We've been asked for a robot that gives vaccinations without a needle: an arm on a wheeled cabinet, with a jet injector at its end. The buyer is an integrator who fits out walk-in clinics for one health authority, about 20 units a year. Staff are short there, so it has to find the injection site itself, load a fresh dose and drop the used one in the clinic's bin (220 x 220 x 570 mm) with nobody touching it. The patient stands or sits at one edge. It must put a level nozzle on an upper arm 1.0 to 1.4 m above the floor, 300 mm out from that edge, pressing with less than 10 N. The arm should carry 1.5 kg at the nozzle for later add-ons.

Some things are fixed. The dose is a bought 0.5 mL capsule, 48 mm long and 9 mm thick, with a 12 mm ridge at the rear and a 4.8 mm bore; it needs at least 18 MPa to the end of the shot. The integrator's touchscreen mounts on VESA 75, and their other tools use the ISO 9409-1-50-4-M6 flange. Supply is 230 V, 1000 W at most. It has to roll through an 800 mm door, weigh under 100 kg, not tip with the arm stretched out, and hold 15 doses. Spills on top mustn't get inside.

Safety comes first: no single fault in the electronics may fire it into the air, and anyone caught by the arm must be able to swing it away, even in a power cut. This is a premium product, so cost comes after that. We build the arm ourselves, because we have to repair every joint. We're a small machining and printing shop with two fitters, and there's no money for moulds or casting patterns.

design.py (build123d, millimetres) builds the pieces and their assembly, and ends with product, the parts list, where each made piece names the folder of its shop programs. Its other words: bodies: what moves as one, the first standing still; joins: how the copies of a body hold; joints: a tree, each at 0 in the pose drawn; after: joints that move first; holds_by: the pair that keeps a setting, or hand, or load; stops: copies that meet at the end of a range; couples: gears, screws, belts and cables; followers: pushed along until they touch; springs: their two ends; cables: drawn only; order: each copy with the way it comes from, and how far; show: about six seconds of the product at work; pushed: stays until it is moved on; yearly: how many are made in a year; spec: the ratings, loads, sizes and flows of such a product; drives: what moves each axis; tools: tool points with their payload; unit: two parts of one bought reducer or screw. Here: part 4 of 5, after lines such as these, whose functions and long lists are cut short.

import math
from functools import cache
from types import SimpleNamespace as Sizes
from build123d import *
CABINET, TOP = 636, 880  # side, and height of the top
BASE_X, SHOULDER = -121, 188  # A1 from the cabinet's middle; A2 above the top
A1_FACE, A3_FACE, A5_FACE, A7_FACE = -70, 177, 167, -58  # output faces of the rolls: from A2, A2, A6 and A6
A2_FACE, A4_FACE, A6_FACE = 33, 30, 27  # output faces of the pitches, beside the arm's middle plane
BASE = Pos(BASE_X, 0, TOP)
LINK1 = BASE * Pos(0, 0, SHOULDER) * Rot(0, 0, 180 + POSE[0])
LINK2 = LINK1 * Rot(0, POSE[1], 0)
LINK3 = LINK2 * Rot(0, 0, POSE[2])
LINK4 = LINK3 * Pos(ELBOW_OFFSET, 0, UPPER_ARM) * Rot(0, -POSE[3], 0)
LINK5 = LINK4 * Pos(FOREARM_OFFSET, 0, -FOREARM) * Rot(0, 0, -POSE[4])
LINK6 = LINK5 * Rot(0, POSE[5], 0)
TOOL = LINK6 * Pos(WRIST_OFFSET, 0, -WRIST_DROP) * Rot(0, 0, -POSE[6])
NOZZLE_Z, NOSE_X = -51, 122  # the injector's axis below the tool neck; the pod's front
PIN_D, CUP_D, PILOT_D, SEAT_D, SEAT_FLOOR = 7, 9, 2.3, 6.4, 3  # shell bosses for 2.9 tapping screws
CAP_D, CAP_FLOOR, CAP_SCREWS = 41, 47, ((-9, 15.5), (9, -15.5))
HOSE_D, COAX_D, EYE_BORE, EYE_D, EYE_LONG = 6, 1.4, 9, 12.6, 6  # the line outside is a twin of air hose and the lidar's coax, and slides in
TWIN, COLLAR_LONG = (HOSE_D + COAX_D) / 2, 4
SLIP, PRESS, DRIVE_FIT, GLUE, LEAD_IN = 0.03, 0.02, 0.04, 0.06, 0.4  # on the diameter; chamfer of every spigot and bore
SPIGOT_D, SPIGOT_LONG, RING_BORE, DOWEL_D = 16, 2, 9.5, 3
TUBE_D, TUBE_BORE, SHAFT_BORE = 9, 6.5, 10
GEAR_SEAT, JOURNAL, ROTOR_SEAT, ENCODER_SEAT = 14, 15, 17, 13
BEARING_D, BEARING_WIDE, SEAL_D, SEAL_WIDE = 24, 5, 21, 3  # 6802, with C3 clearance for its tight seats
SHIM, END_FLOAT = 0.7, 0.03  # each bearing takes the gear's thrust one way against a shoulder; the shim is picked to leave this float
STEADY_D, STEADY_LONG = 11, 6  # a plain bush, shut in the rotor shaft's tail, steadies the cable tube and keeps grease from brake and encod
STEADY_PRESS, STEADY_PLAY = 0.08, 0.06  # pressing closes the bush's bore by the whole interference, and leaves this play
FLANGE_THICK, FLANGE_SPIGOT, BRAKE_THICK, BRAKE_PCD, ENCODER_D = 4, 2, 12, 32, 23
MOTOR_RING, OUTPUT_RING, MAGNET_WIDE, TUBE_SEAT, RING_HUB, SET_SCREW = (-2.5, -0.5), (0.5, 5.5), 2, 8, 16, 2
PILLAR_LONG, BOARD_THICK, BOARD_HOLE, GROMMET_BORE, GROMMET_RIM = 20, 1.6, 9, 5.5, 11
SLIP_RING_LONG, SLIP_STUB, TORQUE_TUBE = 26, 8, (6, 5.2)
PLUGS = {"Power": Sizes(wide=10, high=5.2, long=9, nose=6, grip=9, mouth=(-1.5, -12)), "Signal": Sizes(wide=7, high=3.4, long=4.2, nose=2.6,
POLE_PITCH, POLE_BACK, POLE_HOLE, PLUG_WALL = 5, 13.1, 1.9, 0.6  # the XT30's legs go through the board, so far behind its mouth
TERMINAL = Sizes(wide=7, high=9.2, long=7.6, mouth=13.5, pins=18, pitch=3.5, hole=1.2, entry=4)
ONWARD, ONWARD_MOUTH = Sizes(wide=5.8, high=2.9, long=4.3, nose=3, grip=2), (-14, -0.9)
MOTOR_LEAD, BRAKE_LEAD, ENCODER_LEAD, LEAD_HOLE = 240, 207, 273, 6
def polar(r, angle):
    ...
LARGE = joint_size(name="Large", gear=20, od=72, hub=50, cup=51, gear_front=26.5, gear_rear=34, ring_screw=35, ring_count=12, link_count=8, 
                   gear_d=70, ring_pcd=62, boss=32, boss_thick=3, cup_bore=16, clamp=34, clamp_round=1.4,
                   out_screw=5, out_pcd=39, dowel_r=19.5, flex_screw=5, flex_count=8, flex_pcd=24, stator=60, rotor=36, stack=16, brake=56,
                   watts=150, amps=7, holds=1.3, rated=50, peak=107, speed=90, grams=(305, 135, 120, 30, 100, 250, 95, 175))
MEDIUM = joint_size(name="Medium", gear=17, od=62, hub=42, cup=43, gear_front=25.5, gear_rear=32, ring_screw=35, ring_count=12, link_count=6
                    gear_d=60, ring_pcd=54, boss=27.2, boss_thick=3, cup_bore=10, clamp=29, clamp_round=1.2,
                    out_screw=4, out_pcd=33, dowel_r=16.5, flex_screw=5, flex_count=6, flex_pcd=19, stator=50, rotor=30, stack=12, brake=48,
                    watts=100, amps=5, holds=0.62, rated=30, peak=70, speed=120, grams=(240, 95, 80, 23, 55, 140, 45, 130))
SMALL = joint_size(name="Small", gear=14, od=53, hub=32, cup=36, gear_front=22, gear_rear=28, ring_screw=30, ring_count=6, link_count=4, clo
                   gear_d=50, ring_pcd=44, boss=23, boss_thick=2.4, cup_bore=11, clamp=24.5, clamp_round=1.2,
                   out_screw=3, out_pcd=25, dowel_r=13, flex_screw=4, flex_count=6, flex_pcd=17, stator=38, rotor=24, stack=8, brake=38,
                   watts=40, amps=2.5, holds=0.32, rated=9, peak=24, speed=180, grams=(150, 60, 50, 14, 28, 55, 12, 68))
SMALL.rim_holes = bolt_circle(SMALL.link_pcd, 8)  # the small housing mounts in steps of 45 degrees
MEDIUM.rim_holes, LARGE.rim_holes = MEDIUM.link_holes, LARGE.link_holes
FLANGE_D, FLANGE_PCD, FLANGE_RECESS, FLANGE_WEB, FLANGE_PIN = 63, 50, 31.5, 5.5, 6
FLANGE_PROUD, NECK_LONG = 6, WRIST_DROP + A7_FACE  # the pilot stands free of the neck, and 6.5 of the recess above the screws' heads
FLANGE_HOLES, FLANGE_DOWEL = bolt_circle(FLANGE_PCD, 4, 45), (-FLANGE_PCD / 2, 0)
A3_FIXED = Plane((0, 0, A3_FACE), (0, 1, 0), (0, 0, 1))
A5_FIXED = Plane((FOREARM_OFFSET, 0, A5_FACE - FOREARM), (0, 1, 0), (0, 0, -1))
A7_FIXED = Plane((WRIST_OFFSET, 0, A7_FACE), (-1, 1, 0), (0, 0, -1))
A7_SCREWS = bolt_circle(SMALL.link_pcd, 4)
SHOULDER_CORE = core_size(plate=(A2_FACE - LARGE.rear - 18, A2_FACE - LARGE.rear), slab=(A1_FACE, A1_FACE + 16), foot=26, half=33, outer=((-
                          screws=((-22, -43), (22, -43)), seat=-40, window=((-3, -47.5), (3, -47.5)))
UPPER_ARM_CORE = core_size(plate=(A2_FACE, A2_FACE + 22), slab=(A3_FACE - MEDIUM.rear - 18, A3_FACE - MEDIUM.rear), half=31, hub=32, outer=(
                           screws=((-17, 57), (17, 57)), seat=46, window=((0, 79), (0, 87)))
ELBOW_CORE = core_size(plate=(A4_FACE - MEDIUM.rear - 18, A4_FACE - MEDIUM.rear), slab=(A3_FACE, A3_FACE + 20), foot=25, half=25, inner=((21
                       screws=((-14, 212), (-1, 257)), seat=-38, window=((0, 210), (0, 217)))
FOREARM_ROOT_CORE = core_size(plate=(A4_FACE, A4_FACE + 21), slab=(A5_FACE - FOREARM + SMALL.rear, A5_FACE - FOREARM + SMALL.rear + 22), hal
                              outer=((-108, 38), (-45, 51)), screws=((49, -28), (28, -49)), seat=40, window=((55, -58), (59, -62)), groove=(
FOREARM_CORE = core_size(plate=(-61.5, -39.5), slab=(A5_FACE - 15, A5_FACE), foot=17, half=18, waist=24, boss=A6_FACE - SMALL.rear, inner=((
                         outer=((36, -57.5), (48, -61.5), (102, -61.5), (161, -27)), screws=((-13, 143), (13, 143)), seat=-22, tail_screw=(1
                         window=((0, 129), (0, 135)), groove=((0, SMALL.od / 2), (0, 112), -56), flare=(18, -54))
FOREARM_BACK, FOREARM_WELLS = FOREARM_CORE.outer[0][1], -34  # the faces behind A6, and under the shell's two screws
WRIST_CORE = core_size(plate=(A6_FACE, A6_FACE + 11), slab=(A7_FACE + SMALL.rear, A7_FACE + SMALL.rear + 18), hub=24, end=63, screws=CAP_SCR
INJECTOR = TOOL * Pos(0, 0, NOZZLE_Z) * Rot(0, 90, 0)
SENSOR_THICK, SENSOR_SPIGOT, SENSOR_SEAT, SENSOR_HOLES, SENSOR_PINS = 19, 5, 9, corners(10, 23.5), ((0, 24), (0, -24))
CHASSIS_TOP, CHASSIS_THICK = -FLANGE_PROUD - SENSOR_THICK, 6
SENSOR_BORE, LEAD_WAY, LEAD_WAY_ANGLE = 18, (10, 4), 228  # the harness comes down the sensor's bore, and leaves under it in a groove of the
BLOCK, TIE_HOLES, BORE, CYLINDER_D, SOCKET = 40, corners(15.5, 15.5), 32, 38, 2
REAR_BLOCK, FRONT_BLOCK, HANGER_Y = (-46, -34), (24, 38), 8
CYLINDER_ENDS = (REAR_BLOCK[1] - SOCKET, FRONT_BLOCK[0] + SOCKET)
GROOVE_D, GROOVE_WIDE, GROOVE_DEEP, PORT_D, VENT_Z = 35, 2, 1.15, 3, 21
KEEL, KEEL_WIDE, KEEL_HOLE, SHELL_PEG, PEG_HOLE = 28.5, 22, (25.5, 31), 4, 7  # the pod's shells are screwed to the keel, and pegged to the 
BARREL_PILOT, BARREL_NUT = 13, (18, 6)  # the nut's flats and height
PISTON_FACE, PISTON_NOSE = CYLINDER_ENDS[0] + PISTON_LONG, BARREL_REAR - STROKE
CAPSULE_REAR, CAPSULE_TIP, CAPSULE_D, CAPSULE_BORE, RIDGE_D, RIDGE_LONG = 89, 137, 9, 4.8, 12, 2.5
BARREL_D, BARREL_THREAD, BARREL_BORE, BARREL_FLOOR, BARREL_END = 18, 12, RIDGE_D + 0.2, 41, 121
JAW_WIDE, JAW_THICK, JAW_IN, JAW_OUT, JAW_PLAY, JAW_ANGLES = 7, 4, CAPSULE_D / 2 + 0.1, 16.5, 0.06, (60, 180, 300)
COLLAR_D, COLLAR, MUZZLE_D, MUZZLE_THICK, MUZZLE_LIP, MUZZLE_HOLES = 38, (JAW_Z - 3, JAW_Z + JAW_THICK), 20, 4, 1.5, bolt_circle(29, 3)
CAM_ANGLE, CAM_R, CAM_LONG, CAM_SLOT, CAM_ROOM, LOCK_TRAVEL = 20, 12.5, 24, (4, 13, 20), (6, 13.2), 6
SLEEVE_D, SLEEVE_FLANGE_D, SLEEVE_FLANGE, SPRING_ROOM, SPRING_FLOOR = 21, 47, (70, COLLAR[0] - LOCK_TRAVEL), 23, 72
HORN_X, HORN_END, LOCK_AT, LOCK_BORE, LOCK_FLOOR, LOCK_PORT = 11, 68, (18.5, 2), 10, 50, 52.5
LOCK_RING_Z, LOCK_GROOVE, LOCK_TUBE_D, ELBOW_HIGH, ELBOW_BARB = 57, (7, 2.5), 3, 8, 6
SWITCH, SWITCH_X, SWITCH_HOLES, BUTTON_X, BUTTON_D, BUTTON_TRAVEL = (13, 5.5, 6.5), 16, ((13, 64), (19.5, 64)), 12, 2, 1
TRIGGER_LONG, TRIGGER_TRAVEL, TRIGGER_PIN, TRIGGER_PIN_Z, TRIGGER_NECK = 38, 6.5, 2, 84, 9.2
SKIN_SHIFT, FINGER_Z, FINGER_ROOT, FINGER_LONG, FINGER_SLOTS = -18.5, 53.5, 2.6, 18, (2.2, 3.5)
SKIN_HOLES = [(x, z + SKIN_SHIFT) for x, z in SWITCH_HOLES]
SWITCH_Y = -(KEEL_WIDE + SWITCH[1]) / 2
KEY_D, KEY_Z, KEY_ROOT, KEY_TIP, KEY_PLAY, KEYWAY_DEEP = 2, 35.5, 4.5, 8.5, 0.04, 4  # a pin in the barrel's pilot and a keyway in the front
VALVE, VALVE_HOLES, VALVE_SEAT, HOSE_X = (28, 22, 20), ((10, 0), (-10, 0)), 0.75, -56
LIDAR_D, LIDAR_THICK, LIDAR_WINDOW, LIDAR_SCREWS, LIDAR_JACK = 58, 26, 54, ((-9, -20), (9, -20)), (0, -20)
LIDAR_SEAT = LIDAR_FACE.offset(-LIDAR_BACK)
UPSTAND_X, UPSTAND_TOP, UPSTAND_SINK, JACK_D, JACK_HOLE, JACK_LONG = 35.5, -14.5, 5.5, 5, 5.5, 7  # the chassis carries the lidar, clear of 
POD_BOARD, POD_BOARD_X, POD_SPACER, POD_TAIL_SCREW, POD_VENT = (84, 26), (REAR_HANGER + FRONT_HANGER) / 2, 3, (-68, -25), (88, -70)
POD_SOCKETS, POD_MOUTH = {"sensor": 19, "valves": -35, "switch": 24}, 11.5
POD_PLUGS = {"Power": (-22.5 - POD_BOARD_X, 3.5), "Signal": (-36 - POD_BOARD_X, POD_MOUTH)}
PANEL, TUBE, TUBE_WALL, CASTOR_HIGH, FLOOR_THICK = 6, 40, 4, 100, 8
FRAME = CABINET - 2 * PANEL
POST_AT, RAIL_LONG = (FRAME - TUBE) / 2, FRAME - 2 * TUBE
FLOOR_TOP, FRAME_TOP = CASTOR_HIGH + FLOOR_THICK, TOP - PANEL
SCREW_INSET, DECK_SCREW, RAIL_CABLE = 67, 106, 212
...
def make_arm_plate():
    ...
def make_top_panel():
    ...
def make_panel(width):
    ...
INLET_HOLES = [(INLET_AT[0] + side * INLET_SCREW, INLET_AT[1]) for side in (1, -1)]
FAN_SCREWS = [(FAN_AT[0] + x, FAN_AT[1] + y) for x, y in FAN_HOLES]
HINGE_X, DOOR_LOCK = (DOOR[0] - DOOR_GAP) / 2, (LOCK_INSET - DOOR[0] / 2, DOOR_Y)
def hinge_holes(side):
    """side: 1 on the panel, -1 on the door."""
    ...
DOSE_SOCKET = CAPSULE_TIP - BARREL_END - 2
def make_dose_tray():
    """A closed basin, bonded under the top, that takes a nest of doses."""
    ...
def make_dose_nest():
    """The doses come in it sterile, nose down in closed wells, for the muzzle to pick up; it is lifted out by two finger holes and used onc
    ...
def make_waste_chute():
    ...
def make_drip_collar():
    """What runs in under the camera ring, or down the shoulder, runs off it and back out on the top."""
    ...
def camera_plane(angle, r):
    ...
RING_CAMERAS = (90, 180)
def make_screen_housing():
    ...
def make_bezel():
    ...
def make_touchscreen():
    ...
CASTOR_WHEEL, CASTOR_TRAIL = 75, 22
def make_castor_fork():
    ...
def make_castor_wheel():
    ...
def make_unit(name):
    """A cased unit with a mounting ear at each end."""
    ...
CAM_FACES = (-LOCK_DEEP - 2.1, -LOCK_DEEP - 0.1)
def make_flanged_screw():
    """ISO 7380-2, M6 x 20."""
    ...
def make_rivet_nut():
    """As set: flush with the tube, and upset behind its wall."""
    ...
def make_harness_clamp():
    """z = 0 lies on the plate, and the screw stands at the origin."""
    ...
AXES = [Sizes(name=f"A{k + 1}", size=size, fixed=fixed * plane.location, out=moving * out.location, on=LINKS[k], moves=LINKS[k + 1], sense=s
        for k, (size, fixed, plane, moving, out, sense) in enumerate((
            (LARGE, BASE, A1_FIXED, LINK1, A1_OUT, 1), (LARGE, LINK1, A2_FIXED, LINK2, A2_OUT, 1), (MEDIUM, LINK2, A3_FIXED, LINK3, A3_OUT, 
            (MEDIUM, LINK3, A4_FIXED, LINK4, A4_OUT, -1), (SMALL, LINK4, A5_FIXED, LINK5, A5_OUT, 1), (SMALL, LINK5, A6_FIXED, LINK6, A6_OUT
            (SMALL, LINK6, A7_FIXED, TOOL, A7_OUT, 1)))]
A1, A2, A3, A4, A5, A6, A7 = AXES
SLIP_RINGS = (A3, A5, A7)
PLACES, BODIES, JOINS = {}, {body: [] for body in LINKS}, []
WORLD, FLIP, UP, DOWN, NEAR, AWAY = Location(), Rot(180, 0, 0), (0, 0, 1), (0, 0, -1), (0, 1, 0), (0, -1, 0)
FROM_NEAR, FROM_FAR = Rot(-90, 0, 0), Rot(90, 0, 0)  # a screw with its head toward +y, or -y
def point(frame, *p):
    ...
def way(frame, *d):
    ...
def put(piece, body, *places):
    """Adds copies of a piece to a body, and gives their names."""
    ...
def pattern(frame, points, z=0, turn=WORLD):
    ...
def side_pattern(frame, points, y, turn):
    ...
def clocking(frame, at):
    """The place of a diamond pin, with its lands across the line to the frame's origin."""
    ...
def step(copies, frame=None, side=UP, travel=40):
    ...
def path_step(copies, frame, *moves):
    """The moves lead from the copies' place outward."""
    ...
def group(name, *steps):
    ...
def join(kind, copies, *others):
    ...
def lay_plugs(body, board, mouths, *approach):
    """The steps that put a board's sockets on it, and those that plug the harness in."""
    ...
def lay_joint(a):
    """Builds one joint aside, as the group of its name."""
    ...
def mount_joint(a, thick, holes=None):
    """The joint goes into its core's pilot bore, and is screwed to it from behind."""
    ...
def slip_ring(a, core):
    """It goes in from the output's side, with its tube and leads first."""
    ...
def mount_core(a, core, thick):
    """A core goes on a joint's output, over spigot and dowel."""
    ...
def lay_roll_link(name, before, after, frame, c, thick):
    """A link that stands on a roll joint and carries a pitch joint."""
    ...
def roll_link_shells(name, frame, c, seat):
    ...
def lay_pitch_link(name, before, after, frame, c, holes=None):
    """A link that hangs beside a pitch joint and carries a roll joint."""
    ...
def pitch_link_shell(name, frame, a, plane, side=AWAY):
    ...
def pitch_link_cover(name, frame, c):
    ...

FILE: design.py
def lay_arm():
    pedestal, cap_seat = BASE * Pos(0, 0, -PANEL), LINK6 * Pos(0, CAP_FLOOR, 0) * FROM_NEAR
    return [
        *lay_joint(A1),
        group("base", step(put("Pedestal", "cabinet", pedestal)), *mount_joint(A1, PEDESTAL_FLANGE), *A1.plugs, A1.onward_plug),
        step(["@base"], WORLD),
        step(put("Cap screw M6x20", "cabinet", *pattern(pedestal, PEDESTAL_BOLTS, PEDESTAL_FLANGE)), WORLD),
        step(join("glue", put("Drip collar", "cabinet", BASE), "Top panel-1", "Pedestal-1"), WORLD, UP, 150),
        *lay_roll_link("Shoulder", A1, A2, LINK1, SHOULDER_CORE, thickness(SHOULDER_CORE.plate)),
        *roll_link_shells("Shoulder", LINK1, SHOULDER_CORE, SHOULDER_CORE.plate[0]),
        *lay_pitch_link("Upper arm", A2, A3, LINK2, UPPER_ARM_CORE),
        *lay_roll_link("Elbow", A3, A4, LINK3, ELBOW_CORE, thickness(ELBOW_CORE.plate)),
        *pitch_link_cover("Upper arm", LINK2, UPPER_ARM_CORE),
        *pitch_link_shell("Upper arm", LINK2, A3, A3_FIXED),
        *roll_link_shells("Elbow", LINK3, ELBOW_CORE, ELBOW_CORE.plate[0]),
        *lay_pitch_link("Forearm root", A4, A5, LINK4, FOREARM_ROOT_CORE),
        step(join("glue", put("Forearm band", "forearm root", A5.fixed), *A5.housing), A5.fixed),
        *lay_roll_link("Forearm", A5, A6, LINK5, FOREARM_CORE, FOREARM_CORE.boss - FOREARM_BACK),
        *pitch_link_cover("Forearm root", LINK4, FOREARM_ROOT_CORE),
        *pitch_link_shell("Forearm root", LINK4, A5, A5_FIXED),
        *roll_link_shells("Forearm", LINK5, FOREARM_CORE, FOREARM_WELLS),
        step(put("Cap screw M3x10", "forearm", *side_pattern(LINK5, [FOREARM_CORE.tail_screw], FOREARM_BACK - SEAT_FLOOR, FROM_FAR)), LINK5, AWAY),
        *lay_pitch_link("Wrist", A6, A7, LINK6, WRIST_CORE, A7_SCREWS),
        step(join("glue", put("Tool neck", "wrist", A7.fixed), *A7.housing), A7.fixed, UP, 60),
        *mount_core(A7, put("Tool flange", "tool", A7.out), FLANGE_WEB),
        *slip_ring(A7, "Tool flange-1"),
        *pitch_link_shell("Wrist", LINK6, A7, A7_FIXED, UP),
        step(put("Wrist cover", "wrist", LINK6), LINK6, NEAR, 60),
        step(heads := put("Cap screw M2.5x12", "wrist", *side_pattern(LINK6, CAP_SCREWS, CAP_FLOOR - SEAT_FLOOR, FROM_NEAR)), LINK6, NEAR),
        group("cap", step(cap := put("Wrist cap", "wrist", cap_seat)),
              *(step(join("magnet", join("glue", put("Cap magnet", "wrist", place), *cap), head), cap_seat, DOWN, 5) for place, head in zip(pattern(cap_seat, CAP_MAGNETS, -0.5), heads))),
        step(["@cap"], LINK6, NEAR)]


JAW_SEATS = [INJECTOR * Rot(0, 0, angle) for angle in JAW_ANGLES]
SKIN_BUTTON = INJECTOR * Pos(BUTTON_X, SWITCH_Y, SKIN_SHIFT + BUTTON_TRAVEL)
POD_PARTS_SIDE = INJECTOR * Plane((0, -BLOCK / 2 - POD_SPACER - BOARD_THICK, POD_BOARD_X), (0, 0, 1), AWAY).location
POD_MOUTHS = {name: POD_PARTS_SIDE * Pos(*at) * Rot(0, 0, 90) for name, at in POD_PLUGS.items()}


def lay_lock():
    """Sleeve, jaws and muzzle go on the barrel; the slanted pins are pressed in before the muzzle, through sleeve and jaws."""
    f, sleeve = INJECTOR, put("Lock sleeve", "lock sleeve", INJECTOR)
    pins = [f * cam_plane(angle).location for angle in JAW_ANGLES]
    return [step(put("Lock spring", "tool", f * Pos(0, 0, SPRING_FLOOR)), f, DOWN, 70),
            step(sleeve, f, DOWN, 70),
            *(step(put("Jaw", f"jaw {k + 1}", seat), seat, (1, 0, 0), 20) for k, seat in enumerate(JAW_SEATS)),
            *(step(join("press", put("Dowel 3x24", "lock sleeve", pin), *sleeve), pin, UP, CAM_LONG + 2) for pin in pins),
            step(put("Muzzle", "tool", f), f, UP, 50),
            step(put("Cap screw M3x10", "tool", *pattern(f, MUZZLE_HOLES, MUZZLE_FACE)), f, UP, 12)]


def lay_pod():
    f, chassis, face, lidar = INJECTOR, TOOL * Pos(0, 0, CHASSIS_TOP), TOOL * Pos(0, 0, -FLANGE_PROUD), TOOL * LIDAR_SEAT.location
    board, finger = POD_PARTS_SIDE * Pos(0, 0, -BOARD_THICK), f * FINGER_PLANE.offset(FINGER_ROOT).location
    barrel, piston, sensor = put("Barrel", "tool", f), put("Piston", "piston", f), put("Force sensor", "tool", face)
    sockets, plugs = lay_plugs("tool", *put("Pod board", "tool", board), POD_MOUTHS)
    return [
        group("barrel",
              step(barrel),
              step(join("press", put("Guide bush", "tool", f), *barrel), f, DOWN),
              step(put("Trigger spring", "tool", f * Pos(0, 0, BARREL_FLOOR)), f, UP, 70),
              step(put("Trigger sleeve", "trigger", f), f, UP, 60),
              step(join("press", put("Dowel 2x4", "tool", f * PIN_PLANE.offset(TRIGGER_NECK / 2 + 0.2 - BARREL_D / 2).location), *barrel), f, (1, 0, 0), 10),
              step(join("press", put("Dowel 2x4", "tool", f * KEY_PLANE.offset(KEY_ROOT - BARREL_PILOT / 2).location), *barrel), f, (-1, 0, 0), 10),
              group("plunger", step(put("Plunger", "plunger", f)), step(put("Plunger seal", "plunger", f * Pos(0, 0, PLUNGER_RING_Z)), f, UP, 5)),
              group("dose", step(put("Capsule", "capsule", f)), step(["@plunger"], f, DOWN)),
              step(["@dose"], f, UP),
              *lay_lock()),
        group("piston",
              step(piston),
              step(join("glue", put("Piston magnet", "piston", f * Pos(0, 0, CYLINDER_ENDS[0] + 0.5)), *piston), f, DOWN),
              step(put("Piston seal", "piston", f * Pos(0, 0, PISTON_RING_Z)), f, DOWN),
              step(put("Piston rod", "piston", f), f, UP)),
        group("lock piston", step(put("Lock piston", "lock piston", f * Pos(*LOCK_AT))), step(put("Lock seal", "lock piston", f * Pos(*LOCK_AT, LOCK_RING_Z)), f, DOWN, 10)),
        group("injector",
              step(put("Front block", "tool", f)),
              step(["@lock piston"], f, UP),
              step(put("Elbow fitting", "tool", *side_pattern(f, [(LOCK_AT[0], LOCK_PORT)], KEEL_WIDE / 2, FROM_NEAR)), f, NEAR, 10),
              step(put("Lock switch", "tool", f) + put("Lock switch button", "switch button", f * Pos(BUTTON_X, SWITCH_Y)), f, AWAY, 10),
              step(put("Cap screw M2x8", "tool", *side_pattern(f, SWITCH_HOLES, -KEEL_WIDE / 2 - SWITCH[1], FROM_FAR)), f, AWAY, 10),
              step(["@barrel"], f, UP, 60),
              step(put("Barrel nut", "tool", f * Pos(0, 0, CYLINDER_ENDS[1]) * FLIP), f, DOWN, 10),
              step(join("press", put("Dowel 2x18", "trigger", finger), "Trigger sleeve-1"), finger, UP, FINGER_LONG),
              step(put("Skin switch", "tool", f * Pos(0, 0, SKIN_SHIFT)) + put("Skin switch button", "skin button", SKIN_BUTTON), f, AWAY, 10),
              step(put("Cap screw M2x8", "tool", *side_pattern(f, SKIN_HOLES, -KEEL_WIDE / 2 - SWITCH[1], FROM_FAR)), f, AWAY, 10),
              step(put("Cylinder", "tool", f), f, DOWN),
              step(put("Return spring", "tool", f * Pos(0, 0, PISTON_FACE)), f, DOWN, 70),
              step(["@piston"], f, DOWN, 140),
              group("rear", step(put("Rear block", "tool", f)), step(put("Cylinder seal", "tool", f * Pos(0, 0, CYLINDER_ENDS[0] - GROOVE_DEEP / 2)), f, UP)),
              step(["@rear"], f, DOWN),
              step(put("Cap screw M4x80", "tool", *pattern(f, TIE_HOLES, REAR_BLOCK[0], FLIP)), f, DOWN, 85),
              group("valve", step(put("Valve", "tool", f)), step(put("Valve seal", "tool", f * Pos(0, 0, REAR_BLOCK[0] - VALVE_SEAT / 2)), f, UP, 5)),
              step(["@valve"], f, DOWN),
              step(put("Cap screw M3x25", "tool", *pattern(f, VALVE_HOLES, REAR_BLOCK[0] - VALVE[2], FLIP)), f, DOWN),
              group("chassis",
                    step(put("Pod chassis", "tool", TOOL)),
                    step(join("press", put("Dowel 3x10", "tool", chassis * Pos(*SENSOR_PINS[0], -5)), "Pod chassis-1"), TOOL, UP, 10),
                    step(join("glue", put("Diamond pin 3x10", "tool", clocking(chassis, SENSOR_PINS[1])), "Pod chassis-1"), TOOL, UP, 10),
                    step(put("Lidar", "tool", lidar), lidar, UP, 10),
                    step(put("Countersunk screw M3x10", "tool", *pattern(lidar, LIDAR_SCREWS, -UPSTAND_SINK, FLIP)), lidar, DOWN, 12)),
              step(["@chassis"], TOOL),
              step(put("Countersunk screw M3x12", "tool", *pattern(chassis, HANGERS)), TOOL)),
        group("sensor",
              step(sensor),
              step(join("glue", put("Diamond pin 6x10", "tool", clocking(face, (-FLANGE_DOWEL[0], 0))), *sensor), TOOL, UP, 10)),
        step(["@sensor"], TOOL, DOWN),
        step(put("Cap screw M6x20", "tool", *pattern(face, FLANGE_HOLES, -SENSOR_SEAT, FLIP)), TOOL, DOWN),
        step(["@injector"], TOOL, DOWN, 70),
        step(put("Cap screw M4x12", "tool", *pattern(chassis, SENSOR_HOLES, -CHASSIS_THICK, FLIP)), TOOL, DOWN, 60),
        step(put("Board spacer", "tool", *pattern(board, POD_BOARD_HOLES, -POD_SPACER)), board),
        group("pod board", step(["Pod board-1"]), *sockets),
        step(["@pod board"], board),
        step(put("Cap screw M3x10", "tool", *pattern(board, POD_BOARD_HOLES, BOARD_THICK)), board),
        *plugs,
        step(put("Pod near shell", "tool", TOOL), TOOL, NEAR, 80),
        step(put("Cap screw M3x8", "tool", *side_pattern(TOOL, [POD_KEEL_SCREW], KEEL_WIDE / 2 + SEAT_FLOOR, FROM_NEAR)), TOOL, NEAR, 30),
        step(put("Pod far shell", "tool", TOOL), TOOL, AWAY, 80),
        step(put("Cap screw M3x8", "tool", *side_pattern(TOOL, [POD_KEEL_SCREW], -KEEL_WIDE / 2 - SEAT_FLOOR, FROM_FAR)), TOOL, AWAY, 30),
        step(put("Tapping screw 2.9x13", "tool", *side_pattern(TOOL, [POD_TAIL_SCREW], -SEAT_FLOOR, FROM_FAR)), TOOL, AWAY, 50)]


FRONT, RIGHT, REAR, LEFT = SIDES = [Rot(0, 0, angle) for angle in range(0, 360, 90)]
FLOOR, DECK, SCREEN = Pos(0, 0, CASTOR_HIGH), Pos(0, 0, FRAME_TOP), Pos(0, 0, TOP) * SCREEN_FACE.location
PANEL_FRAME = Plane((0, -FRAME / 2, CASTOR_HIGH), (1, 0, 0), AWAY).location
PARTITION, DOOR_FRAME = Plane((SILL_X - TUBE / 2, 0, PARTITION_MIDDLE), (0, 1, 0), (1, 0, 0)).location, RIGHT * PANEL_FRAME
CASTORS = pattern(FLOOR, FLOOR_THREADS[8])


def lay_panel(copies, side):
    return [step(copies, side, AWAY, 70), step(put("Flanged screw", "cabinet", *pattern(side * PANEL_FRAME, PANEL_HOLES, PANEL)), side, AWAY, 25)]


def rivet_nuts(frame, points, tubes):
    """A tube's wall is too thin for a thread: each hole takes a rivet nut."""
    return step([copy for place, tube in zip(pattern(frame, points), tubes) for copy in join("crimp", put("Rivet nut", "cabinet", place), tube)], frame, UP, 20)


def cable_bushes(frame, points, holder):
    return step(join("glue", put("Cable bush", "cabinet", *pattern(frame, points)), holder), frame, UP, 10)


def lay_cabinet():
    plate, seat, c = BASE * Pos(0, 0, -PANEL - ARM_PLATE_THICK), BASE * Pos(0, 0, -PANEL), "cabinet"
    floor = put("Floor plate", c, FLOOR)
    uprights = put("Post", c, *(side * Pos(POST_AT, -POST_AT, FLOOR_TOP) for side in SIDES))
    lower = put("Rail", c, *(side * Pos(0, -POST_AT, FLOOR_TOP + TUBE / 2) * Rot(0, 180, 0) for side in SIDES))
    upper = put("Rail", c, *(side * Pos(0, -POST_AT, FRAME_TOP - TUBE / 2) for side in SIDES))
    for k in range(4):
        join("weld", [lower[k], upper[k]], uprights[k], uprights[k - 1])
    bearers = join("weld", put("Bearer", c, *pattern(DECK, [(0, BEARER_Y), (0, -BEARER_Y)], -ARM_PLATE_THICK - TUBE / 2)), upper[1], upper[3])
    sill = join("weld", put("Sill", c, Pos(SILL_X, 0, FLOOR_TOP + TUBE / 2)), lower[0], lower[2])
    flanges = [Pos(SILL_X, 0, PARTITION_Z[0]), Pos(SILL_X, 0, PARTITION_Z[1]) * Rot(0, 180, 0)]
    top = put("Top panel", c, DECK)
    housing = join("glue", put("Screen housing", c, Pos(0, 0, TOP)), *top)  # bedded in silicone, over the holes for its cable and screws
    trays = join("glue", put("Dose tray", c, *pattern(DECK, [(TRAY_AT[0], TRAY_AT[1]), (TRAY_AT[0], -TRAY_AT[1])])), *top)
    nests = [join("rests", put("Dose nest", c, place * Pos(0, 0, PANEL - TRAY_DEEP)), tray)[0] for place, tray in zip(PLACES["Dose tray"], trays)]
    doses = [join("rests", put("Spare dose", c, *pattern(place, DOSE_HOLES[:4], NEST_HIGH - DOSE_SOCKET + CAPSULE_TIP, FLIP)), nest) for place, nest in zip(PLACES["Dose nest"], nests)]
    return [
        group("frame", step(uprights), *(step(lower[k::2], WORLD, DOWN, 45) for k in (0, 1)), *(step(upper[k::2], WORLD, UP, 45) for k in (0, 1)), step(bearers, WORLD, UP, 55),
              step(sill, WORLD, DOWN, 45), rivet_nuts(flanges[0], SILL_HOLES, sill * 2), rivet_nuts(flanges[1], SILL_HOLES, bearers),
              rivet_nuts(DECK, TOP_SCREWS, [upper[k] for k in (2, 2, 0, 0, 1, 3)]),
              *(rivet_nuts(side * PANEL_FRAME, PANEL_HOLES, [tube for post in (uprights[k], uprights[k - 1]) for tube in (lower[k], post, post, upper[k])]) for k, side in enumerate(SIDES)),
              *(rivet_nuts(side * Pos(0, -POST_AT, FLOOR_TOP) * FLIP, [(DECK_SCREW, 0), (-DECK_SCREW, 0)], [rail] * 2) for side, rail in zip(SIDES, lower)),
              rivet_nuts(plate, ARM_PLATE_HOLES, [bearers[y < 0] for _, y in ARM_PLATE_HOLES]),
              *(cable_bushes(DECK * Pos(-POST_AT, -RAIL_CABLE, z) * turn, [(0, 0)], upper[3]) for z, turn in ((0, WORLD), (-TUBE, FLIP)))),
        step(floor),
        *(step(put("Castor fork", c, place) + put("Castor wheel", c, place * Pos(CASTOR_TRAIL, 0, CASTOR_WHEEL / 2 - CASTOR_HIGH) * FROM_FAR), WORLD, DOWN, 20) for place in CASTORS),
        *(step(put(name, c, Pos(x, y, FLOOR_TOP)), WORLD) for name, (*_, x, y) in UNITS.items()),
        step(put("Cap screw M4x8", c, *pattern(WORLD, FLOOR_THREADS[4], FLOOR_TOP + 2)), WORLD),
        step(put("Earth terminal", c, Pos(*EARTH_AT, FLOOR_TOP)), WORLD),
        step(put("Lock washer", c, Pos(*EARTH_AT, FLOOR_TOP + 1)), WORLD),
        step(put("Cap screw M5x8", c, Pos(*EARTH_AT, FLOOR_TOP + 1.6)), WORLD),
        step(put("Tool spacer", c, Pos(*SPACER_AT, FLOOR_TOP)), WORLD),
        step(put("Cap screw M6x40", c, *pattern(WORLD, SPACER_SCREWS, FLOOR_TOP + SPACER_LONG)), WORLD, UP, 45),
        step(["@frame"], WORLD, UP, 260),
        step(put("Flanged screw", c, *pattern(FLOOR, DECK_HOLES, 0, FLIP)), WORLD, DOWN),
        group("partition", step(put("Partition", c, PARTITION)), cable_bushes(PARTITION * Pos(0, 0, PARTITION_THICK), PARTITION_HOLES, "Partition-1")),
        step(["@partition"], WORLD, AWAY, CABINET),
        *(step(put("Flanged screw", c, *pattern(flange, SILL_HOLES, PARTITION_THICK)), flange, UP, 25) for flange in flanges),
        group("arm plate",
              step(put("Arm plate", c, plate)),
              step(join("press", put("Dowel 6x16", c, seat * Pos(*PEDESTAL_PINS[0], -8)), "Arm plate-1"), WORLD, UP, 20),
              step(join("glue", put("Diamond pin 6x16", c, clocking(seat, PEDESTAL_PINS[1])), "Arm plate-1"), WORLD, UP, 20),
              step(put("Harness clamp", c, plate * Pos(*CLAMP_SCREW, 0) * FLIP), WORLD, DOWN),
              step(put("Cap screw M4x8", c, plate * Pos(*CLAMP_SCREW, -2) * FLIP), WORLD, DOWN)),
        step(["@arm plate"], WORLD),
        step(put("Countersunk screw M6x25", c, *pattern(plate, ARM_PLATE_HOLES, ARM_PLATE_THICK)), WORLD),
        *lay_panel(put("Side panel", c, LEFT * PANEL_FRAME), LEFT),
        group("screen",
              step(housing),
              step(join("press", put("Insert M4x8", c, *pattern(WORLD, SCREEN_SCREWS, TOP, FLIP)), *housing), WORLD, DOWN, 10),  # knurled and set with heat
              step(display := put("Touchscreen", c, SCREEN), SCREEN),
              step(put("Cap screw M4x8", c, *pattern(SCREEN, VESA_HOLES, -BEZEL_THICK - DISPLAY_THICK - SEAT_FLOOR, FLIP)), SCREEN, DOWN, 90),
              step(join("glue", put("Bezel", c, SCREEN * Pos(0, 0, -BEZEL_THICK)), *display), SCREEN)),
        group("top",
              step(top),
              *(step(put(name, c, Pos(*at, TOP)), WORLD, UP, 55) for name, at in BUTTONS.items()),
              step(put("Button nut", c, *pattern(DECK, BUTTONS.values())), WORLD, DOWN, 55),
              step(trays, WORLD, DOWN),
              step(join("glue", put("Waste chute", c, DECK * Pos(CHUTE_X, 0, 0)), *top), WORLD, DOWN)),
        step(["@top"], WORLD, UP, 130),
        step(put("Countersunk screw M6x20", c, *pattern(DECK, TOP_SCREWS, PANEL)), WORLD, UP, 25),  # their heads are set in silicone
        step(["@screen"], WORLD),
        {"put": put("Cap screw M4x16", c, *pattern(DECK, SCREEN_SCREWS, -TUBE_WALL, FLIP)), "path": [[0, 0, -2 * TUBE], [2 * TUBE, 0, 0], [0, -FRAME / 2, 0]]},
        step(nests, WORLD, UP, TRAY_DEEP + 5),
        step(doses[0] + doses[1], WORLD)]


def lay_door():
    """The panel with its door, on two hinges whose studs are nutted inside."""
    f, c = DOOR_FRAME, "cabinet"
    hinges, lock = pattern(f, [(HINGE_X, DOOR_Y + at) for at in HINGE_AT], PANEL), f * Pos(*DOOR_LOCK)
    return group("door panel",
                 step(put("Door panel", c, f)),
                 *(step(put("Hinge fixed leaf", c, hinge) + put("Hinge moving leaf", "door", hinge), f) for hinge in hinges),
                 step(put("Lock nut M4", c, *pattern(f, hinge_holes(1), 0, FLIP)), f, DOWN),
                 step(put("Door", "door", f), f, DOWN),
                 step(put("Lock nut M4", "door", *pattern(f, hinge_holes(-1), 0, FLIP)), f, DOWN),
                 step(put("Door lock", "door", lock) + put("Door lock plug", "door cam", lock), f),
                 step(put("Door lock nut", "door", lock * Pos(0, 0, -LOCK_HEAD)), f, DOWN),
                 step(put("Door cam", "door cam", lock), f, DOWN),
                 step(put("Button screw M4x8", "door cam", lock * Pos(0, 0, CAM_FACES[0]) * FLIP), f, DOWN))


def close_cabinet():
    c, rear, steps = "cabinet", REAR * PANEL_FRAME, []
    for k, half in enumerate((BASE, BASE * Rot(0, 0, 180))):
        cameras = [half * camera_plane(angle, CAMERA_SEAT).location for angle in RING_CAMERAS]
        steps += [group(f"ring {k + 1}", step(put("Camera ring half", c, half)), *(s for seat in cameras for s in (
                      step(put("Depth camera", c, seat), seat, DOWN, 20),
                      step(put("Tapping screw 2.9x9.5", c, *pattern(seat, CAMERA_SCREWS, -2, FLIP)), seat, DOWN, 12)))),
                  path_step([f"@ring {k + 1}"], half, (*polar(95, 135), 0), (0, 0, 60), (*polar(250, 135), 0))]
    return [
        *steps,
        step(put("Tapping screw 4.2x32", c, *pattern(BASE, RING_HOLES, -PANEL - ARM_PLATE_THICK, FLIP)), WORLD, DOWN, 80),
        {"put": join("rests", put("Waste bin", c, Pos(BIN_X, 0, FLOOR_TOP)), "Floor plate-1"), "path": [[0, 0, TUBE + 3], [FRAME / 2 + BIN[0] / 2, 0, 0]]},
        step(put("Line collar", "forearm root", LINK4 * eye_plane("forearm root").offset(EYE_LONG / 2).location), LINK4, NEAR, 20),
        step(put("Hose weight", c, Pos(BASE_X + HOSE_HOLE[0], (HOSE_HOLE[1] + PARTITION_BUSHES["hose"][0]) / 2, HOSE_LOOP + (HOSE_D - HOSE_WEIGHT[1]) / 2) * FROM_FAR), WORLD, AWAY, 250),
        group("rear panel",
              step(put("Rear panel", c, rear)),
              step(put("Stop button", c, rear * Pos(*REAR_STOP, PANEL)), rear, UP, 55),
              step(put("Button nut", c, rear * Pos(*REAR_STOP)), rear, DOWN, 55),
              step(put("Mains inlet", c, rear * Pos(*INLET_AT, PANEL)), rear),
              step(put("Cap screw M3x16", c, *pattern(rear, INLET_HOLES, PANEL + 2.5)), rear),
              step(put("Lock nut M3", c, *pattern(rear, INLET_HOLES, 0, FLIP)), rear, DOWN),
              step(put("Fan", c, rear * Pos(*FAN_AT, 0)), rear, DOWN),
              step(put("Button screw M4x40", c, *pattern(rear, FAN_SCREWS, PANEL)), rear, UP, 45),
              step(put("Lock nut M4", c, *pattern(rear, FAN_SCREWS, -25, FLIP)), rear, DOWN)),
        *lay_panel(["@rear panel"], REAR),
        *lay_panel(put("Front panel", c, FRONT * PANEL_FRAME), FRONT),
        lay_door(),
        *lay_panel(["@door panel"], RIGHT)]


ORDER = lay_cabinet() + lay_arm() + lay_pod() + close_cabinet()


def copies(piece, shape):
    return [place * shape for place in PLACES[piece]]


# ---------------------------------------------------------------- Cables
def on(body, frame, *points):
    return [(body, Vector(point(frame, *p))) for p in points]


def lead(d, *stations, finish="black rubber", bend=3.05):
    """A cable in straight runs from station to station, with each corner rounded to so many diameters."""
    runs = [(b - a).normalized() for (_, a), (_, b) in zip(stations, stations[1:])]
    through = [(*stations[0], runs[0])]
    for (body, p), u, v in zip(stations[1:], runs, runs[1:]):
        reach = bend * d * math.tan(math.radians(u.get_angle(v)) / 2)
        through += [(body, p - u * reach, u), (body, p + v * reach, v)] if reach > 0.01 else [(body, p, u)]
    return {"d": d, "finish": finish, "through": [[body, list(p), list(u)] for body, p, u in (*through, (*stations[-1], runs[-1]))]}


def wires(d, colours, *stations):
    """Single wires that run side by side."""
    runs, across = [b - a for (_, a), (_, b) in zip(stations, stations[1:])], []
    for normal in (u.cross(v).normalized() for u, v in zip(runs, runs[1:])):
        across.append(-normal if across and normal.dot(across[-1]) < 0 else normal)
    return [lead(d, *((body, p + n * (k - (len(colours) - 1) / 2) * (d + 0.1)) for (body, p), n in zip(stations, [across[0], *across, across[-1]])), finish=f"{colour} rubber")
            for k, colour in enumerate(colours)]


PAIR, PHASES, PALE = ("red", "black"), ("red", "yellow", "blue"), "#e2e2dc plastic"
CLAMPED = -PANEL - ARM_PLATE_THICK - CLAMP_WALL - HARNESS_D / 2
# The harness: two power cores and the signal lead, as they lie in a cable tube, seen from the driver board
WIRE_DS, WIRE_COLOURS, WIRE_LAY = (2.2, 2.2, 1.8), ("black", "red", "grey"), ((0.6, -1.15), (0.6, 1.15), (-1.2, 0))
WIRE_BEND, ARRIVAL_R, ARRIVAL_HIGH, ARCH_HIGH = 3.05 * WIRE_DS[0], 29, 3.4, 7.2
POLES = (("Power", -POLE_PITCH / 2), ("Power", POLE_PITCH / 2), ("Signal", 0))
DEPARTURES = [*((TERMINAL.mouth, side * TERMINAL.pitch / 2, TERMINAL.entry) for side in (-1, 1)), (ONWARD_MOUTH[0] + ONWARD.grip, ONWARD_MOUTH[1], ONWARD.high / 2)]


def bundle(frame, *stations):
    """The three wires' own stations, side by side along the given ones; frame's x and y say how they lie on the first run."""
    runs, lines = [(b - a).normalized() for (_, a), (_, b) in zip(stations, stations[1:])], []
    for lay in WIRE_LAY:
        offset, line = Vector(way(frame, *lay, 0)), []
        for (body, p), before, after in zip(stations, [runs[0], *runs], [*runs, runs[-1]]):
            corner = offset - before * (offset.dot(before + after) / before.dot(before + after))
            offset = corner - after * corner.dot(after)
            line.append((body, p + corner))
        lines.append(line)
    return lines


def cores(lines):
    return [lead(d, *line, finish=f"{colour} rubber") for d, line, colour in zip(WIRE_DS, lines, WIRE_COLOURS)]


def to_plugs(body, mouths, lines, rises=(WIRE_BEND,) * 3):
    """The power cores and the signal lead part from the bundle, and run straight into their plugs."""
    return cores(line + on(body, mouths[name], *((PLUGS[name].grip + x, y, PLUGS[name].high / 2) for x in (rise, 0))) for line, (name, y), rise in zip(lines, POLES, rises))


def arrival(a, r=ARRIVAL_R, high=ARRIVAL_HIGH):
    return on(a.on, a.parts_side, (r, 0, high))


def departures(a):
    """From a board's terminal and socket to its grommet: in an arch, or under A1 by a hanging loop, in whose metre of length a whole turn is spread."""
    if a is not A1:
        return [on(a.on, a.parts_side, start, (*lay, ARCH_HIGH)) for start, lay in zip(DEPARTURES, WIRE_LAY)]
    deep, wide = A1_LOOP
    loop = bundle(a.parts_side, *on(a.on, a.parts_side, (0, 0, 10), (0, 0, deep - 12), (0, 8, deep), (0, wide - 8, deep), (0, wide, deep - 12), (0, wide, 70)))
    return [on(a.on, a.parts_side, (x, y, z), (turn, y, z), (turn, y, rise)) + line[::-1] for (x, y, z), (turn, rise), line in zip(DEPARTURES, ((6.6, 14), (3.6, 28), (-5.5, 20)), loop)]


def pod_leads():
    """From A7's slip ring, side by side along the chassis's groove, and down into their plugs."""
    ring, level_z = NECK_LONG - SPIGOT_LONG - SLIP_RING_LONG, CHASSIS_TOP - 1.3
    lines = [on("tool", TOOL * Rot(0, 0, LEAD_WAY_ANGLE), (0, y, ring), (0, y, level_z), (24, y, level_z)) for y in (2.6, 0, -2.6)]
    return to_plugs("tool", POD_MOUTHS, lines, [level_z - NOZZLE_Z - POD_PLUGS[name][1] - PLUGS[name].grip for name, _ in POLES])

def harness():
    """Each length is plugged at both ends. At the pitches its loose wires twist in the tube and beyond; at the rolls A3, A5 and A7 they end on a slip ring."""
    a1_level, a2_level, a3_level, a4_level = (face - j.board - BOARD_THICK - ARRIVAL_HIGH for face, j in ((SHOULDER + A1_FACE, LARGE), (A2_FACE, LARGE), (A3_FACE, MEDIUM), (A4_FACE, MEDIUM)))
    a6_level = FOREARM_CORE.groove[2] - 2.7
    ways = [
        on("shoulder", LINK1, (0, 0, -47.5), (0, a2_level, -47.5)) + arrival(A2),
        on("upper arm", LINK2, (0, 58.7, 0), (0, 58.7, 60), (0, 56, a3_level)) + arrival(A3),
        on("elbow", LINK3, (0, 0, 213.5), (0, -54, 213.5), (14, a4_level, 240)) + arrival(A4),
        on("forearm root", LINK4, (0, 49.5, 0), (57.5, 49, -60.6), (57.5, 20, -60.6), (75, 20, -63)),
        on("forearm", LINK5, (0, 0, 130.7), (0, -48.5, 130.7), (0, a6_level, 112.5)) + arrival(A6, 32, A6_FACE - SMALL.board - BOARD_THICK - a6_level),
        on("wrist", LINK6, (0, 41.8, 0), (20, 41.8, 0), (35.5, 39.5, 24), (55, 32, 24.5)),
        []]
    cables = to_plugs("cabinet", A1.mouths, bundle(Rot(0, 0, 180), *terminal("Motion controller", 30, 0), *terminal("Motion controller", 30, 0, 600), *on("cabinet", BASE, *(
        (HARNESS_X, y, z) for y, z in ((60, -200), (60, CLAMPED), (0, CLAMPED), (0, a1_level))))))
    for a, stations, mouths in zip(AXES, ways, [*(a.mouths for a in AXES[1:]), POD_MOUTHS]):
        through = on(a.on, a.fixed, (0, 0, SPIGOT_LONG - SLIP_STUB)) + on(a.moves, a.out, (0, 0, SPIGOT_LONG + SLIP_RING_LONG)) if a in SLIP_RINGS else on(a.moves, a.out, (0, 0, -8))
        lines = [start + line for start, line in zip(departures(a), bundle(a.parts_side, *on(a.on, a.parts_side, (0, 0, -4)), *through, *stations))]
        if a in SLIP_RINGS:
            cables += cores(line[:4] for line in lines) + (pod_leads() if a is A7 else to_plugs(a.moves, mouths, [line[4:] for line in lines]))
        else:
            cables += to_plugs(a.moves, mouths, lines)
    return cables


def joint_leads(a):
    j, bore = a.size, a.size.stator / 2

    def stations(angle, *points):
        return on(a.on, a.fixed, *((*polar(r, angle), -depth) for r, depth in points))
    return [*wires(1.4, PHASES, *stations(MOTOR_LEAD, (bore - 1.7, j.rear - 2.5), (bore - 1.3, j.rear - 0.3), (bore + 1.3, j.rear + 3.5), (j.plug_r - 1.5, j.board - 11), (j.plug_r - 1.5, j.board - 7.2))),
            *wires(0.9, PAIR, *stations(BRAKE_LEAD, (j.brake / 2, j.rear + 9), (j.plug_r, j.rear + 9), (j.plug_r, j.board - 4))),
            lead(1.1, *stations(ENCODER_LEAD, (15.5, j.brake_back + 3), (15.5, j.board - 1.5), (j.plug_r - 3.5, j.board - 1.5)), finish="grey rubber")]


def terminal(unit, dx, dy, rise=0):
    """A terminal on top of a unit, or a place above it."""
    _, _, height, x, y = UNITS[unit]
    return on("cabinet", WORLD, (x + dx, y + dy, FLOOR_TOP + height if not rise else rise))


def link_units(d, start, end, high, *between, finish="black rubber"):
    return lead(d, *terminal(*start), *terminal(*start, high), *on("cabinet", WORLD, *((*p, high) for p in between)), *terminal(*end, high), *terminal(*end), finish=finish)


def from_unit(d, start, high, *stations, finish="black rubber"):
    return lead(d, *terminal(*start), *terminal(*start, high), *stations, finish=finish)


def camera_lead(angle, dx):
    """Up through the arm plate, and round the pedestal to the camera's back."""
    hole = 45 if angle < 180 else 225
    (x, y), side = RING_CABLES[hole > 180], math.copysign(1, hole - angle)
    foot = (x + polar(2.5, hole - 90 * side)[0], y + polar(2.5, hole - 90 * side)[1])
    return from_unit(3, ("Computer", dx, 20), 250 + dx, *on("cabinet", BASE, (*foot, -500), (*foot, 28), (*polar(52.5, angle + side * 22), 44),
                                                           (*polar(51.5, angle), WINDOW_Z), (*polar(CAMERA_SEAT - 4, angle), WINDOW_Z)))


def eye_stations(link, frame):
    return on(link, frame * eye_plane(link).location, *((0, 0, along) for along in (-10, -4, 7, 13)))


def outer_line():
    """The pale twin line. Nothing grips it between the cabinet and the pod: what any joint winds on is drawn through the eyes from a weighted loop in the cabinet,
    which pulls it back again."""
    x, (y, z) = BASE_X + HOSE_HOLE[0], PARTITION_BUSHES["hose"]
    feed = lead(HOSE_D, *terminal("Arming valve", 10, 0), *terminal("Arming valve", 10, 0, z), *on("cabinet", WORLD, (x, y, z), (x, y, z - 60)), bend=6)["through"][:-1]
    loop = lead(HOSE_D, *on("cabinet", WORLD, (x, y, z - 60), (x, y, HOSE_LOOP), (x, HOSE_HOLE[1], HOSE_LOOP)),
                *on("cabinet", BASE, (*HOSE_HOLE, 24), (*HOSE_EXIT, 64), (*HOSE_EXIT, RING_HIGH)), bend=6)["through"]
    free = [*on("shoulder", LINK1, (-33, 41, -80), (0, 50, -74), (29, 55, -58)),
            *on("upper arm", LINK2, (32, 67, -22), (14, 70.5, 20), (2, 70, 55)), *eye_stations("upper arm", LINK2), *on("upper arm", LINK2, (0, 64, 116), (-1, 51, 140)),
            *on("elbow", LINK3, (-2, 45, 165), (-2, 40, 185.5)), *eye_stations("elbow", LINK3), *on("elbow", LINK3, (-1, 43, 245)),
            *on("forearm root", LINK4, (-14, 62, 22), (4, 65, -8)), *eye_stations("forearm root", LINK4),
            *on("forearm root", LINK4, (50, 61, -66), (48, 51, -92), (40, 36, -117), (15, 20, -134), (-14, 8, -140), (-36, 2, -158), (-40, 0, -190), (-27, 0, -224))]
    end = lead(HOSE_D, *on("tool", TOOL, (-103, 0, -24), (-87, 0, 15), (HOSE_X, 0, 15), (HOSE_X, 0, NOZZLE_Z + 17)))["through"]
    points = [Vector(loop[-1][1]), *(p for _, p in free), Vector(end[0][1])]
    flowing = [[body, list(p), list(((after - p) / (after - p).length ** 2 + (p - before) / (p - before).length ** 2).normalized())] for (body, p), before, after in zip(free, points, points[2:])]

    def beside(body, p, u):
        across = Vector(1, 0, 0) - Vector(u) * u[0] if body == "cabinet" else Vector(u).cross(Vector(way(TOOL if body == "tool" else LINK1, *NEAR)))
        return [body, list(Vector(p) + across.normalized() * TWIN), u]
    from_computer = lead(COAX_D, *terminal("Computer", 30, -50), *on("cabinet", WORLD, (x + TWIN, y + 27, z - 45), (x + TWIN, y, z - 45), (x + TWIN, y, z - 55)))["through"]
    to_lidar = lead(COAX_D, *on("tool", TOOL, (HOSE_X + TWIN, 0, -6), (HOSE_X + TWIN, 0, -14), (HOSE_X + TWIN, 16, -24), (-44, 24, -38), (26, 24, -38), (34, 20, -20)),
                    *on("tool", TOOL * LIDAR_SEAT.location, (JACK_D / 2, LIDAR_JACK[1], 0.8 - JACK_LONG)))["through"]
    return [{"d": HOSE_D, "finish": PALE, "through": feed + loop + flowing + end},
            {"d": COAX_D, "finish": PALE, "through": from_computer + [beside(*p) for p in loop + flowing + end[:-1]] + to_lidar}]


def pod_socket(socket, rise, *points, shift=0):
    """From a socket at the upper or lower edge of the pod's board."""
    x, y, z = POD_SOCKETS[socket] + shift, -BLOCK / 2 - POD_SPACER - BOARD_THICK - 2, NOZZLE_Z + math.copysign(POD_MOUTH, rise)
    return on("tool", TOOL, (x, y, z), (x, y + (rise < 0) * 0.6, z + rise), *points)


def through_partition(offset):
    y, z = PARTITION_BUSHES["leads"]
    return on("cabinet", WORLD, (SILL_X - TUBE, y + offset, z), (SILL_X, y + offset, z))


def to_button(dx, frame, at):
    """frame: of the panel's inner face."""
    return from_unit(4, ("Safety relay", dx, 12), 420 + dx, *on("cabinet", frame, (*at, -110), (*at, PANEL - 48)))


# Rails: 230 V mains, fused 6.3 A at the inlet -> power supply, 48 V 21 A, for 620 W of motors and 200 W of all else. From it, each on its own fuse:
# - motors, 15 A: through the safety relay's contactors and the motion controller, on two cores of 1.5 mm2 with XT30 plugs, to every driver board and the pod's valves
# - backup battery, 48 V 1.1 Ah, 8 A: it is kept charged, and feeds the next three rails, which so outlast the mains by half an hour
# - logic, 1 A: always live, in the signal lead (4 x 0.08 mm2, which the JST SH contacts take) with the brakes' rail and the CAN pair; encoders and force sensor outlast a stop
# - brakes, 1 A: through the safety relay, or past it through the release button
# - converter, 5 A: 24 V 6 A for safety relay, motion controller, arming valve and fan; 12 V 6 A for the computer, which feeds screen, cameras and lidar
# - compressor, 5 A: its brushless motor starts softly
# Either stop button opens both channels of the safety relay: the arming valve vents at once; the drives slow down for 0.3 s, then their rail drops and the brakes close.
# The release button, while it is held, frees one axis only: A1, which bears no weight, so that the arm is swung off a person without sinking, with or without mains.
# The key selector picks another for service; its driver shorts the motor, and shuts the brake again as soon as the encoder shows the axis sinking by 1 degree.
# Each driver board has its motor (three phases; 7, 5 or 2.5 A peak), brake and encoder head (3.3 V, SPI) on plugs. The resistor takes what braking returns.
# The motion controller limits all motors together to 14 A, which keeps the draw from the mains under 1000 W.
# The slip rings carry 13 A at most, at A3. The brakes are opened one after another, at 0.15 A for 0.2 s, and then held at 40 % duty: 1.2 W each.
# The pod board makes 24 V for the two valves and 5 V for the force sensor. The firing valve's coil lies in series with the lock switch and the skin switch, so that
# no fault of transistor or firmware fires into the air. The shot throws the capsule forward: a relay beside the coil bridges the skin switch until the coil drops.
# Before each shot, with the nozzle still in the air, the pod board reads across the skin switch: if current passes, switch or relay is stuck, and the arming valve vents.
# The lidar has a coax of its own to the computer, for its power and its depth map (GMSL2, 3 Gbit/s): it runs outside with the hose, and has an angled MMCX plug at each end.
# The controller keeps the sum of what all joints draw of that line under 700, so that each has its whole range, but not all at once.
CABLES = [
    *harness(),
    *(cable for a in AXES for cable in joint_leads(a)),
    *wires(0.9, PAIR * 2, *pod_socket("valves", -5, (-52, -22, -64), (-58, -17, -54), (-58, -VALVE[1] / 2, -52))),
    *wires(0.9, PAIR, *pod_socket("switch", -4, (39, -25, -66.5), (50, -21.5, -69), (56, SWITCH_Y, -71), (HORN_END - SWITCH[2], SWITCH_Y, -71), shift=1.25)),
    *wires(0.9, PAIR, *pod_socket("switch", -6.5, (38, -22.5, -69.5), (42, -18, -77), (46, SWITCH_Y, -78.5), (46, SWITCH_Y, NOZZLE_Z - SWITCH_X - SWITCH[0] / 2), shift=-1.25)),
    lead(2, *pod_socket("sensor", 3.5, (21, -21.5, CHASSIS_TOP - 3.5), (21, -21.5, CHASSIS_TOP))),
    lead(LOCK_TUBE_D, *on("tool", INJECTOR, VALVE_BARB, (VALVE_BARB[0], 25, HOSE_X), (16, 23, -30), (17.5, 23, 36),
                          *((LOCK_AT[0], KEEL_WIDE / 2 + ELBOW_HIGH, LOCK_PORT - ELBOW_BARB - z) for z in (3, 0))), finish=PALE),
    *outer_line(),
    link_units(HOSE_D, ("Compressor", 40, 0), ("Arming valve", -10, 0), 390, (SILL_X + 5, 170), (SILL_X + 5, -165), finish=PALE),
    lead(7, *on("cabinet", REAR * PANEL_FRAME, (*INLET_AT, PANEL - 32)), *terminal("Power supply", -86, 30, CASTOR_HIGH + INLET_AT[1]), *terminal("Power supply", -86, 30)),
    lead(3, *on("cabinet", REAR * PANEL_FRAME, (INLET_AT[0], INLET_AT[1] - 14, PANEL - 32), (INLET_AT[0], INLET_AT[1] - 14, -50)),
         *on("cabinet", WORLD, (EARTH_AT[0], EARTH_AT[1] + 45, FLOOR_TOP + 2), (EARTH_AT[0], EARTH_AT[1] + 5, FLOOR_TOP + 2)), finish="green rubber"),
    link_units(6, ("Power supply", 90, 0), ("Safety relay", 16, -10), 240, finish="red rubber"),
    link_units(6, ("Safety relay", -25, -10), ("Motion controller", 50, 25), 250, finish="red rubber"),
    link_units(4, ("Power supply", 70, 35), ("Backup battery", -15, -33), 215, finish="red rubber"),
    link_units(3, ("Backup battery", -20, -13), ("Motion controller", 41, -30), 200, finish="red rubber"),
    link_units(3, ("Backup battery", 12, 37), ("Safety relay", 26, -18), 225, finish="red rubber"),
    link_units(4, ("Backup battery", -20, 17), ("Converter", -10, -15), 275, finish="red rubber"),
    from_unit(4, ("Power supply", 102, 30), PARTITION_BUSHES["leads"][1], *on("cabinet", WORLD, (-42, PARTITION_BUSHES["leads"][0] + 2.5, PARTITION_BUSHES["leads"][1])),
              *through_partition(2.5)[1:], *terminal("Compressor", -20, 0, PARTITION_BUSHES["leads"][1]), *terminal("Compressor", -20, 0), finish="red rubber"),
    from_unit(3, ("Safety relay", 16, 12), 330, *through_partition(-2.5), *on("cabinet", WORLD, (SILL_X, -140, 340)), *terminal("Arming valve", 0, 10, 250), *terminal("Arming valve", 0, 10)),
    link_units(4, ("Motion controller", 40, 35), ("Braking resistor", -40, 0), 190),
    link_units(3, ("Converter", 40, 0), ("Safety relay", -28, 12), 228),
    link_units(4, ("Converter", 10, -15), ("Computer", -70, 40), 215),
    link_units(3, ("Converter", -35, -15), ("Motion controller", -50, 25), 190),
    link_units(5, ("Computer", -50, 45), ("Motion controller", 15, -20), 205, finish="blue rubber"),
    *wires(1.4, PAIR, *terminal("Converter", 20, 20), *terminal("Converter", 20, 20, 400), *on("cabinet", REAR * PANEL_FRAME, (*FAN_AT, -70), (*FAN_AT, -25))),
    to_button(-15, REAR * PANEL_FRAME, REAR_STOP),
    *(to_button(dx, DECK, at) for dx, at in zip((-21, -8, 0), BUTTONS.values())),
    from_unit(5, ("Computer", -70, -40), 500, *on("cabinet", WORLD, (-POST_AT, -RAIL_CABLE, 700), (-POST_AT, -RAIL_CABLE, TOP + 12)),
              *on("cabinet", SCREEN, (SCREEN_Y + RAIL_CABLE, 0, -40), (SCREEN_Y + RAIL_CABLE, 0, -BEZEL_THICK - DISPLAY_THICK))),
    *(camera_lead(angle, dx) for angle, dx in ((0, 25), (90, 10), (180, -25), (270, -10)))]


if __name__ == "__main__":
    assembly = Compound(children=[
        *copies("Floor plate", make_floor_plate()),  # Floor plate
        *copies("Post", make_post()),  # Post
        *copies("Rail", make_rail()),  # Rail
        *copies("Bearer", make_bearer()),  # Bearer
        *copies("Sill", make_sill()),  # Sill
        *copies("Partition", make_partition()),  # Partition
        *copies("Top panel", make_top_panel()),  # Top panel
        *copies("Screen housing", make_screen_housing()),  # Screen housing
        *copies("Dose tray", make_dose_tray()),  # Dose tray
        *copies("Dose nest", make_dose_nest()),  # Dose nest
        *copies("Spare dose", make_capsule(0)),  # Spare dose
        *copies("Rivet nut", make_rivet_nut()),  # Rivet nut
        *copies("Cable bush", make_cable_bush()),  # Cable bush
        *copies("Castor fork", make_castor_fork()),  # Castor fork
        *copies("Castor wheel", make_castor_wheel()),  # Castor wheel
        *copies("Compressor", make_unit("Compressor")),  # Compressor
        *copies("Arming valve", make_unit("Arming valve")),  # Arming valve
        *copies("Power supply", make_unit("Power supply")),  # Power supply
        *copies("Computer", make_unit("Computer")),  # Computer
        *copies("Motion controller", make_unit("Motion controller")),  # Motion controller
        *copies("Safety relay", make_unit("Safety relay")),  # Safety relay
        *copies("Converter", make_unit("Converter")),  # Converter
        *copies("Braking resistor", make_unit("Braking resistor")),  # Braking resistor
        *copies("Backup battery", make_unit("Backup battery")),  # Backup battery
        *copies("Earth terminal", make_ring(10, 5.3, 0, 1, 0)),  # Earth terminal
        *copies("Lock washer", make_ring(10, 5.3, 0, 0.6, 0)),  # Lock washer
        *copies("Tool spacer", make_tool_spacer()),  # Tool spacer
        *copies("Flanged screw", make_flanged_screw()),  # Flanged screw
        *copies("Arm plate", make_arm_plate()),  # Arm plate
        *copies("Harness clamp", make_harness_clamp()),  # Harness clamp
        *copies("Side panel", make_panel(CABINET)),  # Side panel
        *copies("Touchscreen", make_touchscreen()),  # Touchscreen
        *copies("Bezel", make_bezel()),  # Bezel
        *copies("Waste chute", make_waste_chute()),  # Waste chute
        *copies("Bearing inner ring", make_bearing_ring(outer=False)),  # Bearing inner ring
        *copies("Bearing outer ring", make_bearing_ring(outer=True)),  # Bearing outer ring
        *copies("Steady bush", make_ring(STEADY_D + STEADY_PRESS, TUBE_D + STEADY_PRESS + STEADY_PLAY, 0, STEADY_LONG, 0.15)),  # Steady bush
        *copies("Brake body 56", make_brake_body(LARGE.brake)),  # Brake body 56
        *copies("Brake disc 56", make_brake_disc()),  # Brake disc 56
        *copies("Shaft seal", make_ring(SEAL_D, JOURNAL + PRESS / 2, 0, SEAL_WIDE)),  # Shaft seal
        *copies("Bearing shim", make_ring(BEARING_D - 0.1, 19.5, 0, SHIM, 0)),  # Bearing shim
        *copies("Pillar", make_pillar()),  # Pillar
        *copies("Motor encoder ring", make_ring(ENCODER_D, ENCODER_SEAT + GLUE, -MOTOR_RING[1], -MOTOR_RING[0])),  # Motor encoder ring
        *copies("Encoder head", make_encoder_head()),  # Encoder head
        *copies("Output encoder ring", make_output_encoder_ring()),  # Output encoder ring
        *copies("Board grommet", make_board_grommet()),  # Board grommet
        *copies("Terminal", make_terminal()),  # Terminal
        *copies("Onward socket", make_socket(ONWARD)),  # Onward socket
        *copies("Onward plug", make_plug(ONWARD)),  # Onward plug
        *copies("Slip ring body", make_slip_ring_body()),  # Slip ring body
        *copies("Slip ring rotor", make_cylinder_unit(TORQUE_TUBE[1] - GLUE, SPIGOT_LONG - SLIP_STUB, SPIGOT_LONG + SLIP_STUB)),  # Slip ring rotor
        *copies("Medium torque tube", make_torque_tube(MEDIUM)),  # Medium torque tube
        *copies("Small torque tube", make_torque_tube(SMALL)),  # Small torque tube
        *copies("Power socket", make_socket(PLUGS["Power"])),  # Power socket
        *copies("Power plug", make_plug(PLUGS["Power"])),  # Power plug
        *copies("Signal socket", make_socket(PLUGS["Signal"])),  # Signal socket
        *copies("Signal plug", make_plug(PLUGS["Signal"])),  # Signal plug
        *copies("Pedestal", make_pedestal()),  # Pedestal
        *copies("Drip collar", make_drip_collar()),  # Drip collar
        *copies("Shoulder core", make_shoulder_core()),  # Shoulder core
        *copies("Shoulder grommet", make_grommet(SHOULDER_CORE)),  # Shoulder grommet
        *copies("Shoulder cover", make_shoulder_cover()),  # Shoulder cover
        *copies("Shoulder shell", make_shoulder_shell()),  # Shoulder shell
        *copies("Brake body 48", make_brake_body(MEDIUM.brake)),  # Brake body 48
        *copies("Brake disc 48", make_brake_disc()),  # Brake disc 48
        *copies("Upper arm core", make_upper_arm_core()),  # Upper arm core
        *copies("Upper arm grommet", make_grommet(UPPER_ARM_CORE)),  # Upper arm grommet
        *copies("Upper arm cover", make_upper_arm_cover()),  # Upper arm cover
